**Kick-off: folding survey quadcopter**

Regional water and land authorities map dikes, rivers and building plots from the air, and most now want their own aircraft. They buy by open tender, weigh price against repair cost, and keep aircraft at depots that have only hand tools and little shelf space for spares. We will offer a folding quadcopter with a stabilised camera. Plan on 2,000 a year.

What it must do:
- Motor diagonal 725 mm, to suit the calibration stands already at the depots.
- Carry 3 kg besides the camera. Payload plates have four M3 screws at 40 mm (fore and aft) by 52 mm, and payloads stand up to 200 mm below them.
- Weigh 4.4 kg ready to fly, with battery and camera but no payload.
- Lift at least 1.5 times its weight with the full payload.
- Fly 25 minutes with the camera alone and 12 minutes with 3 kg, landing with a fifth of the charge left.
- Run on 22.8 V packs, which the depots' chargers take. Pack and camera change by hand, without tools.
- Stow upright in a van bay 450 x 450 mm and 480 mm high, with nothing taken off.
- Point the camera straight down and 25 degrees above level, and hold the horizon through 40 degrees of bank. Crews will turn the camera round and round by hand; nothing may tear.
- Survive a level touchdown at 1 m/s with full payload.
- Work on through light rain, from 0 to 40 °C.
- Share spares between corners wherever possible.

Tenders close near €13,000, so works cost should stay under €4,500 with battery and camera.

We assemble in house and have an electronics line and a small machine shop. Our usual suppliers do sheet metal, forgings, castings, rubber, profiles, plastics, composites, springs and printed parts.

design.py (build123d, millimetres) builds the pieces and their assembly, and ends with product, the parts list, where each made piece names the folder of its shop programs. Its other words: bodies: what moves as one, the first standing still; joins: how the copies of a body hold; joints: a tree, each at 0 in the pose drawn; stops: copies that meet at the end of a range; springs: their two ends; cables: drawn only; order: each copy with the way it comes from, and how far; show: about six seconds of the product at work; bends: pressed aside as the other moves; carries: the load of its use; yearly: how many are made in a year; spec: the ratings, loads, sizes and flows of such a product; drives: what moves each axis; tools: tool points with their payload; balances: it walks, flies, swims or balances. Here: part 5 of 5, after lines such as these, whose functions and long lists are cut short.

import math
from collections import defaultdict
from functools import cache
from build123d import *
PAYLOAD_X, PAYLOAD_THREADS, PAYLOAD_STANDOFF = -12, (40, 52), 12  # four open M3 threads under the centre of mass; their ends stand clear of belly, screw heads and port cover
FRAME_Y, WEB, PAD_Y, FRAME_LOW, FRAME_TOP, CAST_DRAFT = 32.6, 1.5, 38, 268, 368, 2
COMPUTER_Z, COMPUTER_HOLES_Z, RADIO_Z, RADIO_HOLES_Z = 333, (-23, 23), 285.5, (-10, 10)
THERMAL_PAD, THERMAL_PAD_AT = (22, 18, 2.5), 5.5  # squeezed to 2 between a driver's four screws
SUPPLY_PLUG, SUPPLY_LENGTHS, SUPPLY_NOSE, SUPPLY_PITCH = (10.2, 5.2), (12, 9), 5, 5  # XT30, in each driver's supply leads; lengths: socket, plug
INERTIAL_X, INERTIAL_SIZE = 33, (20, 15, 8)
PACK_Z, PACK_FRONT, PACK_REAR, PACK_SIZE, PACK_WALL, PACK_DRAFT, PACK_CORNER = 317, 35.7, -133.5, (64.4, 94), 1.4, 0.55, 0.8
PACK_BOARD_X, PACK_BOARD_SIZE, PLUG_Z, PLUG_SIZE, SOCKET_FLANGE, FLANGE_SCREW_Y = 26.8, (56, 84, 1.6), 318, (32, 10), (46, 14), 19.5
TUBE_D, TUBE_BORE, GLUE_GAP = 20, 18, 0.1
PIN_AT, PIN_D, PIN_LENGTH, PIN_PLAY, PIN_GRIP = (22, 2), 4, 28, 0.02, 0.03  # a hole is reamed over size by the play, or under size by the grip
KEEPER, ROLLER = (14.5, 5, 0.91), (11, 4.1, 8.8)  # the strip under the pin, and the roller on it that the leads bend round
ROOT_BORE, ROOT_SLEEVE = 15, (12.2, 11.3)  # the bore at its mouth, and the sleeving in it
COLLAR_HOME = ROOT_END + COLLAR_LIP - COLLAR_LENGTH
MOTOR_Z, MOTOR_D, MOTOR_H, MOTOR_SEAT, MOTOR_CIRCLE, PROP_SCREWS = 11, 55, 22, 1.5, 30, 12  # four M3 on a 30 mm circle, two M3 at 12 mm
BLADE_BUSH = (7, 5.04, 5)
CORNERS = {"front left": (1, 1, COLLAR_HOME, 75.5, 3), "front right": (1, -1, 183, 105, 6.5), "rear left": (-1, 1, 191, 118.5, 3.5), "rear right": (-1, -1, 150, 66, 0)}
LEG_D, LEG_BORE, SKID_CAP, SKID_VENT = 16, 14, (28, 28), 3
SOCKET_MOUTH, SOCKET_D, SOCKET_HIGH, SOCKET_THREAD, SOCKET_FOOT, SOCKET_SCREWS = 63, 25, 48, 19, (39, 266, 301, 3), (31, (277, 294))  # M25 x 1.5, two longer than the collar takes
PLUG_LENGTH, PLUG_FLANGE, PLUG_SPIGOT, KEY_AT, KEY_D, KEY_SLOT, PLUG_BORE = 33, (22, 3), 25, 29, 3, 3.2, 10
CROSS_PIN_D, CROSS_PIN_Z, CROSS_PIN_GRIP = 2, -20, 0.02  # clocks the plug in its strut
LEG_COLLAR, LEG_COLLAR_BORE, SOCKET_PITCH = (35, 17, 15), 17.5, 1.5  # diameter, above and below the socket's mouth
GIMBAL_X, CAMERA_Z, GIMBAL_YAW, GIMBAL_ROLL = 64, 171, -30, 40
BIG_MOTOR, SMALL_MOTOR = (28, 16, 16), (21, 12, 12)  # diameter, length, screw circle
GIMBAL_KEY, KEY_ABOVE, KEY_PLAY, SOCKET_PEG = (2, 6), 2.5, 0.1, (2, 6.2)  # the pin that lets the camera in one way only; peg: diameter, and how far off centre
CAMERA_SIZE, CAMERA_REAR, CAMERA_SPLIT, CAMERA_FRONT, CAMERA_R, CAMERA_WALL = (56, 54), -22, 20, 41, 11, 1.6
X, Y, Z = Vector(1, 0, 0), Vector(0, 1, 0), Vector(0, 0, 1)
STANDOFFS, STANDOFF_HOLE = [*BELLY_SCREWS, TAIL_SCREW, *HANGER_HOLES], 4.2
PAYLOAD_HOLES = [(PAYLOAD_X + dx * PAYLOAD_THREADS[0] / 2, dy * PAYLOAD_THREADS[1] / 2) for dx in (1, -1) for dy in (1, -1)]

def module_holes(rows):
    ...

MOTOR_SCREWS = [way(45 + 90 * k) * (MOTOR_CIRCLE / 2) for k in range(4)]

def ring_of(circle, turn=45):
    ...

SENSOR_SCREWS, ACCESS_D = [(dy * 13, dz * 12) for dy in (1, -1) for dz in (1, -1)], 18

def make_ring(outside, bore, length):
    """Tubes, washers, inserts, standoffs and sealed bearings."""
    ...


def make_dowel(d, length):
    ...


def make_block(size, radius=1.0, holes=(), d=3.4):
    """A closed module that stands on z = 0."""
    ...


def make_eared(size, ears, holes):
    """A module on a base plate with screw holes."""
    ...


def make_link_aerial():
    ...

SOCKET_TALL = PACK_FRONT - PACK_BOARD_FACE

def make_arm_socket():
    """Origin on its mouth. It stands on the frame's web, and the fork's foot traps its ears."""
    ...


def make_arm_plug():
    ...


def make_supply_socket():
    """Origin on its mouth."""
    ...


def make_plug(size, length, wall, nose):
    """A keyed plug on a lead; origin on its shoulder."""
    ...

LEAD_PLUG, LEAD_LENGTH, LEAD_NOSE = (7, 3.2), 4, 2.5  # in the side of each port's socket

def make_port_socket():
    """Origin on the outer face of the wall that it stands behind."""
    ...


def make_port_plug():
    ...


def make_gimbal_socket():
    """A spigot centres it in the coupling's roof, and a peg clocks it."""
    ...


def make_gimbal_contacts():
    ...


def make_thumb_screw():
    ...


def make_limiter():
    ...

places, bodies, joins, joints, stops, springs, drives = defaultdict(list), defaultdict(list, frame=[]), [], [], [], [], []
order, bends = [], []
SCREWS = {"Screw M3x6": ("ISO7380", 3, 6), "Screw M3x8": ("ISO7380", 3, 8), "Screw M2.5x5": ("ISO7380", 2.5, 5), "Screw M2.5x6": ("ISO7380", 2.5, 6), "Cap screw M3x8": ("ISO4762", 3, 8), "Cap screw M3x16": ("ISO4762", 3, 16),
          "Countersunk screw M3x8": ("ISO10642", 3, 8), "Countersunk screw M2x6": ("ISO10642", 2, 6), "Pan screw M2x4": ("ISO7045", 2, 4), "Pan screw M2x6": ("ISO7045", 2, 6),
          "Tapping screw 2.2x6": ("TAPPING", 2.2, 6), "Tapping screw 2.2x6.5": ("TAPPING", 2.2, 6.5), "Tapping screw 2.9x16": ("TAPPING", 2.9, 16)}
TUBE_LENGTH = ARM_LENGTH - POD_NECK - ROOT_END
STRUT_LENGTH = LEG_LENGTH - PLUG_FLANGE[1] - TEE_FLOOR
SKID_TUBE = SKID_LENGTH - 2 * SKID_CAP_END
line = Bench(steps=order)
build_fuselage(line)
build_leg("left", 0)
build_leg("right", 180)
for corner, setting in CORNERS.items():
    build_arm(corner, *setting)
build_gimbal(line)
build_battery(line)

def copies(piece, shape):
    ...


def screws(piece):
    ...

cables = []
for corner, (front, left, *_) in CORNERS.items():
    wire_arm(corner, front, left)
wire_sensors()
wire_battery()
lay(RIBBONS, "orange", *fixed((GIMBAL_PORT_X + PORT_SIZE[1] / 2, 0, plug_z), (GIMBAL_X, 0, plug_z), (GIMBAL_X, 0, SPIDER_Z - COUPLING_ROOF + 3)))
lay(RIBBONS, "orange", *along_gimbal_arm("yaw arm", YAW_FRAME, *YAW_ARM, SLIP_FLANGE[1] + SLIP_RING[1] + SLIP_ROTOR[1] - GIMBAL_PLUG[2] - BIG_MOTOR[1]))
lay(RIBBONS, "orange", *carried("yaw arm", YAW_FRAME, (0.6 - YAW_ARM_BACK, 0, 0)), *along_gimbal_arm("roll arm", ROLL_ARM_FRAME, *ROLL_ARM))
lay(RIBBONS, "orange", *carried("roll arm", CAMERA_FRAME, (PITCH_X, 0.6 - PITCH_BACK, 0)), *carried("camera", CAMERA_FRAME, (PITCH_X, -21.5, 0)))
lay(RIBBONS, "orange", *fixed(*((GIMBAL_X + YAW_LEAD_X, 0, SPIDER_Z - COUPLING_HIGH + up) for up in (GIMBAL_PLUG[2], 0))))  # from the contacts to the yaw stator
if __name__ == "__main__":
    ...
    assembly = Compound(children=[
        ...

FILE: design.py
        *copies("Radio module", make_eared((44, 28, 7), (64, 30, 1.5), module_holes(RADIO_HOLES_Z))),  # Radio module
        *copies("Satellite patch aerial", make_block((25, 25, 8), 2)),  # Satellite patch aerial
        *copies("Satellite helix aerial", make_dowel(20, 34)),  # Satellite helix aerial
        *copies("Link aerial", make_link_aerial()),  # Link aerial
        *copies("Navigation lamp", make_block((15, 7, 4.5), 0.9)),  # Navigation lamp
        *copies("Tail lamp", make_block((20, 4, 4), 0.9)),  # Tail lamp
        *copies("Thermal pad", make_block(THERMAL_PAD)),  # Thermal pad
        *copies("Inertial module", make_block(INERTIAL_SIZE)),  # Inertial module
        *copies("Arm socket", make_arm_socket()),  # Arm socket
        *copies("Arm plug", make_arm_plug()),  # Arm plug
        *copies("Supply socket", make_supply_socket()),  # Supply socket
        *copies("Supply plug", make_plug(SUPPLY_PLUG, SUPPLY_LENGTHS[1], 0.8, SUPPLY_NOSE)),  # Supply plug
        *copies("Lead plug", make_plug(LEAD_PLUG, LEAD_LENGTH, 0.5, LEAD_NOSE)),  # Lead plug
        *copies("Port socket", make_port_socket()),  # Port socket
        *copies("Port plug", make_port_plug()),  # Port plug
        *copies("Gimbal socket", make_gimbal_socket()),  # Gimbal socket
        *copies("Gimbal contacts", make_gimbal_contacts()),  # Gimbal contacts
        *copies("Thumb screw", make_thumb_screw()),  # Thumb screw
        *copies("Limiter", make_limiter()),  # Limiter
        *copies("Cable roller", make_ring(*ROLLER)),  # Cable roller
        *copies("Blade bush", make_ring(*BLADE_BUSH)),  # Blade bush
        *copies("Cross pin", make_dowel(CROSS_PIN_D, LEG_D)),  # Cross pin
        *copies("Payload standoff", make_ring(STANDOFF_HOLE, 3, PAYLOAD_STANDOFF)),  # Payload standoff
        *screws("Screw M2.5x6"),  # Screw M2.5x6
        *screws("Screw M3x6"),  # Screw M3x6
        *screws("Screw M3x8"),  # Screw M3x8
        *screws("Screw M2.5x5"),  # Screw M2.5x5
        *screws("Cap screw M3x8"),  # Cap screw M3x8
        *screws("Cap screw M3x16"),  # Cap screw M3x16
        *screws("Countersunk screw M3x8"),  # Countersunk screw M3x8
        *screws("Countersunk screw M2x6"),  # Countersunk screw M2x6
        *screws("Pan screw M2x4"),  # Pan screw M2x4
        *screws("Pan screw M2x6"),  # Pan screw M2x6
        *screws("Tapping screw 2.2x6"),  # Tapping screw 2.2x6
        *screws("Tapping screw 2.2x6.5"),  # Tapping screw 2.2x6.5
        *screws("Tapping screw 2.9x16"),  # Tapping screw 2.9x16
    ])


def made(material, finish, *names, **more):
    return {name: {"folder": name.lower().replace(" ", "_"), "material": material, "finish": finish, **more} for name in names}


def unit(name, material, finish, grams, **more):
    return {"bought": name, "material": material, "finish": finish, "grams": grams, **more}


def thread(d, pitch, start, end, male=False):
    return {"male": male, "d": d, "pitch": pitch, "from": list(Vector(start)), "to": list(Vector(end))}


def gimbal_units(size, name, motor, grams):
    d, length, circle = motor
    side = [thread(2, 0.4, (end * d / 2, 0, 5), (end * (d / 2 - 4), 0, 5)) for end in (1, -1) if size == "Large"]
    return {f"{size} gimbal stator": unit(name, "aluminium and copper", "#3a3a3c paint", 0.6 * grams, threads=[thread(2, 0.4, at, at + Z * 4.5) for at in ring_of(circle)] + side),
            f"{size} gimbal rotor": unit(name, "aluminium and steel", "#3a3a3c paint", 0.4 * grams, threads=[thread(2, 0.4, at + Z * length, at + Z * (length - 4)) for at in ring_of(circle)])}


def carbon(d, bore, length, ends=""):
    return unit(f"carbon fibre tube {d} x {bore}, cut to {length:.0f}{ends}", "carbon fibre and epoxy", "#2a2a2a plastic", round(math.pi / 4 * (d * d - bore * bore) * length * 1.55e-3, 1))


GREY, BLACK, DARK_METAL, GUN_METAL = "#7b7b78 plastic", "#29292b plastic", "#2f2f31 paint", "#6c6d70 paint"
MOTOR = "brushless outrunner motor 5008, 340 KV, 6S, 30 A, shaft 4"
FAN = "potted axial fan 30 x 30 x 10, IP68, 12 V 0.08 A, 7 m3/h"
SLIP = "capsule slip ring 7.9 with flange, 12 ways of 1.2 A: three each for supply and return, six for bus and video pairs"
ROTORS = {f"{corner} rotor": -front * left for corner, (front, left, *_) in CORNERS.items()}
LOCKED = {f"{corner} collar.slide": COLLAR_HOME - at for corner, (_, _, at, *_) in CORNERS.items() if at != COLLAR_HOME}  # before the rotors start

product = {
    "name": "Folding survey quadcopter",
    "yearly": 2000,
    "balances": True,
    "pieces": {
        **made("PC-ABS", GREY, "Side shell left", "Side shell right", "Top cover", "Belly", "Vision bar", "Shoulder A", "Shoulder B"),
        **made("PC-ABS V0", GREY, "Battery case", "Battery bulkhead", "Tab cover", "Battery cap"),
        **made("acetal (POM)", GREY, "Latch"),
        **made("ASA", BLACK, "Antenna post"),
        **made("PA6-GF30", BLACK, "Upper deck", "Motor pod", "Leg tee", "Gimbal plug"),
        **made("PA6-GF30", "#38383a plastic", "Blade CCW", "Blade CW"),
        **made("PA6-GF30", BLACK, "Arm collar"),
        **made("PA6-GF30", BLACK, "Leg collar", threads=[thread(SOCKET_D, SOCKET_PITCH, (0, 0, 0), Z * (LEG_COLLAR_BORE - 2.5))]),
        **made("silicone", "#747472 plastic", "Port cover"),
        **made("rubber EPDM", "black rubber", "Hinge seal"),
        **made("foam", "black foam", "Cell pad", "Edge pad", "End pad", "Board pad", "Inertial pad", "Duct gasket", "Fan gasket", "Plug gasket", "Skid cap"),
        **made("aluminium A380", "aluminium", "Side frame left", "Side frame right"),
        **made("aluminium A380", DARK_METAL, "Hinge fork", "Arm root", "Yaw arm", "Roll arm"),
        **made("aluminium A380", DARK_METAL, "Leg socket", threads=[thread(SOCKET_D, SOCKET_PITCH, (0, 0, 0), Z * SOCKET_THREAD, True)]),
        **made("aluminium A380", GUN_METAL, "Gimbal spider", "Camera rear", "Camera front"),
        **made("aluminium 5052-H32", "aluminium", "Lower deck", "Latch plate", "Nose tie", "Stereo bar"),
        **made("aluminium 5052-H32", "black anodised", "Hub plate", "Gimbal hanger"),
        **made("aluminium 6061-T6", "black anodised", "Leg plug", "Gimbal coupling"),
        **made("aluminium 7075-T6", "black anodised", "Propeller hub"),
        **made("aluminium 6063-T6", "black anodised", "Heat sink", "Camera fins"),
        **made("stainless steel 304", "stainless steel", "Latch spring", "Pin keeper"),
        **made("FR4", "green", "Power board", "Motor driver", "Flight board", "Battery board", "Tab board"),
        "Motor base": unit(MOTOR, "aluminium 7075", "black anodised", 19, threads=[thread(3, 0.5, at, at + Z * 5) for at in MOTOR_SCREWS]),
        "Motor windings": unit(MOTOR, "copper on silicon steel", "copper", 68),
        "Motor magnets": unit(MOTOR, "neodymium", "nickel", 17),
        "Motor bearing": unit(MOTOR, "bearing steel", "steel", 1),

        "Motor bell": unit(MOTOR, "aluminium and steel", "black anodised", 36, threads=[thread(3, 0.5, (x, 0, MOTOR_H + MOTOR_SEAT), (x, 0, MOTOR_H + MOTOR_SEAT - 4.8)) for x in (PROP_SCREWS / 2, -PROP_SCREWS / 2)]),
        **gimbal_units("Large", "brushless gimbal motor 2408 with magnetic encoder and driver, hollow shaft 8.3, 12 V 1 A", BIG_MOTOR, 38),
        **gimbal_units("Roll", "brushless gimbal motor 2408 with magnetic encoder, driver and end stops, hollow shaft, 12 V 1 A", BIG_MOTOR, 38),
        **gimbal_units("Small", "brushless gimbal motor 1806 with magnetic encoder, driver and end stops, hollow shaft, 12 V 0.7 A", SMALL_MOTOR, 20),
        "Slip ring": unit(SLIP, "PBT and gold-plated bronze", "black plastic", 1.8),
        "Slip ring rotor": unit(SLIP, "PBT and gold-plated brass", "black plastic", 0.7),
        "Arm tube": carbon(TUBE_D, TUBE_BORE, TUBE_LENGTH, " and notched"),
        "Strut tube": carbon(LEG_D, LEG_BORE, STRUT_LENGTH, ", notched and drilled"),
        "Skid tube": carbon(LEG_D, LEG_BORE, SKID_TUBE),
        "Hinge bush": unit("wrapped flanged plain bush 4 x 5.5 x 4, flange 9.5, PTFE-lined, 140 MPa", "bronze with PTFE lining", "bronze", 0.6),
        "Blade bush": unit("wrapped plain bush 5 x 7 x 5, PTFE-lined", "bronze with PTFE lining", "bronze", 0.7),
        "Cable roller": unit("nylon spacer 4.1 x 11 x 8.8", "PA6", "black plastic", 0.8),
        "Limiter": unit("knurled flanged compression limiter M3, 3.2 x 4.5 x 3", "brass", "brass", 0.35),
        "Thumb screw": unit("flat knurled thumb screw DIN 653 M2x6", "stainless steel", "blackened steel", 1.1, threads=[thread(2, 0.4, (0, 0, 0), (0, 0, -6), True)]),
        "Cable bush": unit("silicone cable bush 4.9 x 3.4 x 4.6", "silicone", "black rubber", 0.05),
        "Ribbon seal": unit("slit silicone grommet for flat cable 3 wide, hole 5", "silicone", "black rubber", 0.12),
        "Vent membrane": unit("self-adhesive ePTFE vent membrane 20 x 10, IP67", "PTFE on polyester", "black plastic", 0.05),
        "Chin membrane": unit("self-adhesive ePTFE vent membrane 64 x 18, IP67", "PTFE on polyester", "black plastic", 0.3),
        "Tail membrane": unit("self-adhesive ePTFE vent membrane 64 x 5, IP67", "PTFE on polyester", "black plastic", 0.08),
        "Root cable bush": unit(f"silicone cable bush, sleeving {ROOT_SLEEVE[0]} x {ROOT_SLEEVE[1]} cut to 65", "silicone", "black rubber", 1.2),
        "Blade washer": unit("ptfe washer M5, 5.3 x 10 x 1", "PTFE", "black plastic", 0.12),
        "Hinge pin": unit(f"hardened dowel pin ISO 8734 {PIN_D}x{PIN_LENGTH}", "stainless steel 420", "stainless steel", 2.7),
        "Cross pin": {"bought": f"ISO2338 {CROSS_PIN_D}x{LEG_D}", "finish": "stainless steel"},
        "Gimbal key": {"bought": f"ISO2338 {GIMBAL_KEY[0]}x{GIMBAL_KEY[1]}", "finish": "stainless steel"},
        "Key pin": {"bought": f"ISO2338 {KEY_D}x24", "finish": "stainless steel"},
        "Wave washer": unit("crest-to-crest wave spring 5.3 x 10, three turns of 0.15 strip, 1.35 free, 29 N at 0.6", "stainless spring steel 301", "stainless steel", 0.09),
        "Standoff": {"bought": "STANDOFF M3x6"},
        "Payload standoff": {"bought": f"STANDOFF M3x{PAYLOAD_STANDOFF}"},
        "Insert": {"bought": "INSERT M3x4"},
        "Vision camera": unit("stereo vision camera module, 12 mm barrel, 3.3 V 0.3 W", "glass and plastic", "#141416 plastic", 3),
        "Range finder": unit("infrared time-of-flight range finder, 5 V 0.3 W", "glass and plastic", "#141416 plastic", 2.5),
        "Camera core": unit("camera core: 48 MP zoom, wide and thermal sensors with inertial unit, 12 V 6 W", "glass and magnesium", "#141416 plastic", 160, threads=[thread(2, 0.4, (CAMERA_REAR + CAMERA_WALL, y, z), (CAMERA_REAR + CAMERA_WALL + 5, y, z)) for y, z in SENSOR_SCREWS]),
        "Access plug": unit("hole plug 18", "PA6", GUN_METAL, 0.8),
        "Damper": unit("gimbal damping ball 10 x 9, neck 5", "silicone", "#8a8a88 rubber", 0.7),
        "Cell": unit("lithium polymer pouch cell 3.8 V 10 Ah, 110 A peak, 6.3 x 85 x 132", "lithium polymer in foil", "aluminium", 159),
        "Battery plug": unit("blade battery plug, 6 poles, 120 A", "PA6 and copper", "black plastic", 9),
        "Battery socket": unit("potted blade battery socket with flange, 6 poles, 120 A", "PA6 and copper", "black plastic", 9,
                               threads=[thread(2, 0.4, (y, 0, SOCKET_TALL - PACK_WALL), (y, 0, 0.5)) for y in (FLANGE_SCREW_Y, -FLANGE_SCREW_Y)]),
        "Arm socket": unit("sealed keyed latching hybrid socket with potted tails, IP67: 3 poles 30 A, 2 signal poles, coax", "PA6 and brass", "black plastic", 3),
        "Arm plug": unit("sealed keyed latching hybrid plug, potted, IP67: 3 poles 30 A, 2 signal poles, coax", "PA6 and brass", "black plastic", 2.5),
        "Supply socket": unit("keyed in-line socket XT30, 2 poles, 30 A peak", "PA6 and brass", "#e0b41e plastic", 0.9),
        "Supply plug": unit("keyed in-line plug XT30, 2 poles, 30 A peak", "PA6 and brass", "#e0b41e plastic", 0.9),
        "Lead plug": unit("keyed latching hybrid plug: 2 poles 5 A, and ribbon", "PA6 and brass", "white plastic", 0.3),
        "Port socket": unit("sealed keyed panel socket with a lead header, 24 poles, USB and 5 A", "PA6 and brass", "black plastic", 2.5),
        "Port plug": unit("sealed keyed latching plug, 24 poles, USB and 5 A", "PA6 and brass", "black plastic", 2.5),
        "Gimbal socket": unit("potted spring-pin connector with locating peg, 14 poles, 5 A", "PA6 and brass", "black plastic", 1.5),
        "Gimbal contacts": unit("potted contact disc for spring pins, with a flat, 14 poles, 5 A", "PA6 and brass", "black plastic", 1.3),
        "Inertial module": unit("inertial module in a steel case, two gyros and accelerometers, 5 V 0.3 W", "steel and FR4", "steel", 16),
        "Power button": unit("sealed push button 12 mm with ring lamp and potted tail, IP67, 24 V 0.1 A", "plastic", "#9a9a98 plastic", 4),
        "Fan frame": unit(FAN, "pbt, glass-filled", "black plastic", 5),
        "Fan rotor": unit(FAN, "pbt, glass-filled", "dark grey plastic", 3),
        "Image computer": unit("image computer module with heat spreader, 12 V 10 W", "aluminium and FR4", "aluminium", 55),
        "Radar": unit("millimetre-wave radar module, 5 V 2 W", "plastic", "white plastic", 12),
        "Radio module": unit("video and control link module with heat spreader, 2.4 / 5.8 GHz, 5 V 4 W", "aluminium and FR4", "aluminium", 22),
        "Satellite patch aerial": unit("satellite receiver with ceramic patch aerial and compass, 5 V 0.3 W", "ceramic", "#c9a58a plastic", 16),
        "Satellite helix aerial": unit("RTK satellite receiver with helix aerial, 5 V 0.5 W", "plastic", "black plastic", 14),
        "Link aerial": unit("sleeve dipole aerial 2.4 / 5.8 GHz", "brass in plastic", "black plastic", 4),
        "Navigation lamp": unit("potted LED lamp module, 12 V 0.5 W", "PC", "#d8d4b8 plastic", 1),
        "Tail lamp": unit("potted LED status lamp module, 12 V 0.3 W", "PC", "#202022 plastic", 0.6),
        "Thermal pad": unit("self-adhesive soft thermal gap pad 22 x 18 x 2.5, 3 W/mK", "silicone", "#6fa8dc rubber", 2.6),
        **{name: {"bought": f"{kind} {'' if kind == 'TAPPING' else 'M'}{d}x{length}", "finish": "stainless steel"} for name, (kind, d, length) in SCREWS.items()},
    },
    "bodies": dict(bodies),
    "joins": joins,
    "joints": joints,
    "stops": stops,
    "springs": springs,
    "bends": bends,
    "drives": drives,
    "tools": [{"on": "Payload standoff-1", "at": [PAYLOAD_X, 0, FRAME_LOW - PAYLOAD_STANDOFF], "payload_kg": 3}],  # amid the four threads under the belly
    "carries": [{"on": [f"Payload standoff-{k + 1}" for k in range(len(PAYLOAD_HOLES))], "newtons": 30}],
    "cables": cables,
    "order": order,
    "show": [
        {"move": LOCKED | {"gimbal roll": -GIMBAL_ROLL, "gimbal yaw": -GIMBAL_YAW}, "seconds": 2},
        {"move": {rotor: 1440 * hand for rotor, hand in ROTORS.items()} | {"gimbal pitch": -90}, "seconds": 2, "steady": True},
        {"move": {rotor: 2880 * hand for rotor, hand in ROTORS.items()} | {"gimbal pitch": -30, "gimbal yaw": 130}, "seconds": 2, "steady": True},
    ],
    "spec": {
        "grams": 4400,
        "volts": 22.8,  # no IP number: pack, hinges, air slots and connectors are sealed and rain has its own channel, but the shells' seams are only lapped, and drain below
        "loads": [{"on": f"Motor base-{k}", "newtons": 34, "way": [0, 0, 1]} for k in (1, 3)],  # a rotor's full thrust
    },
}
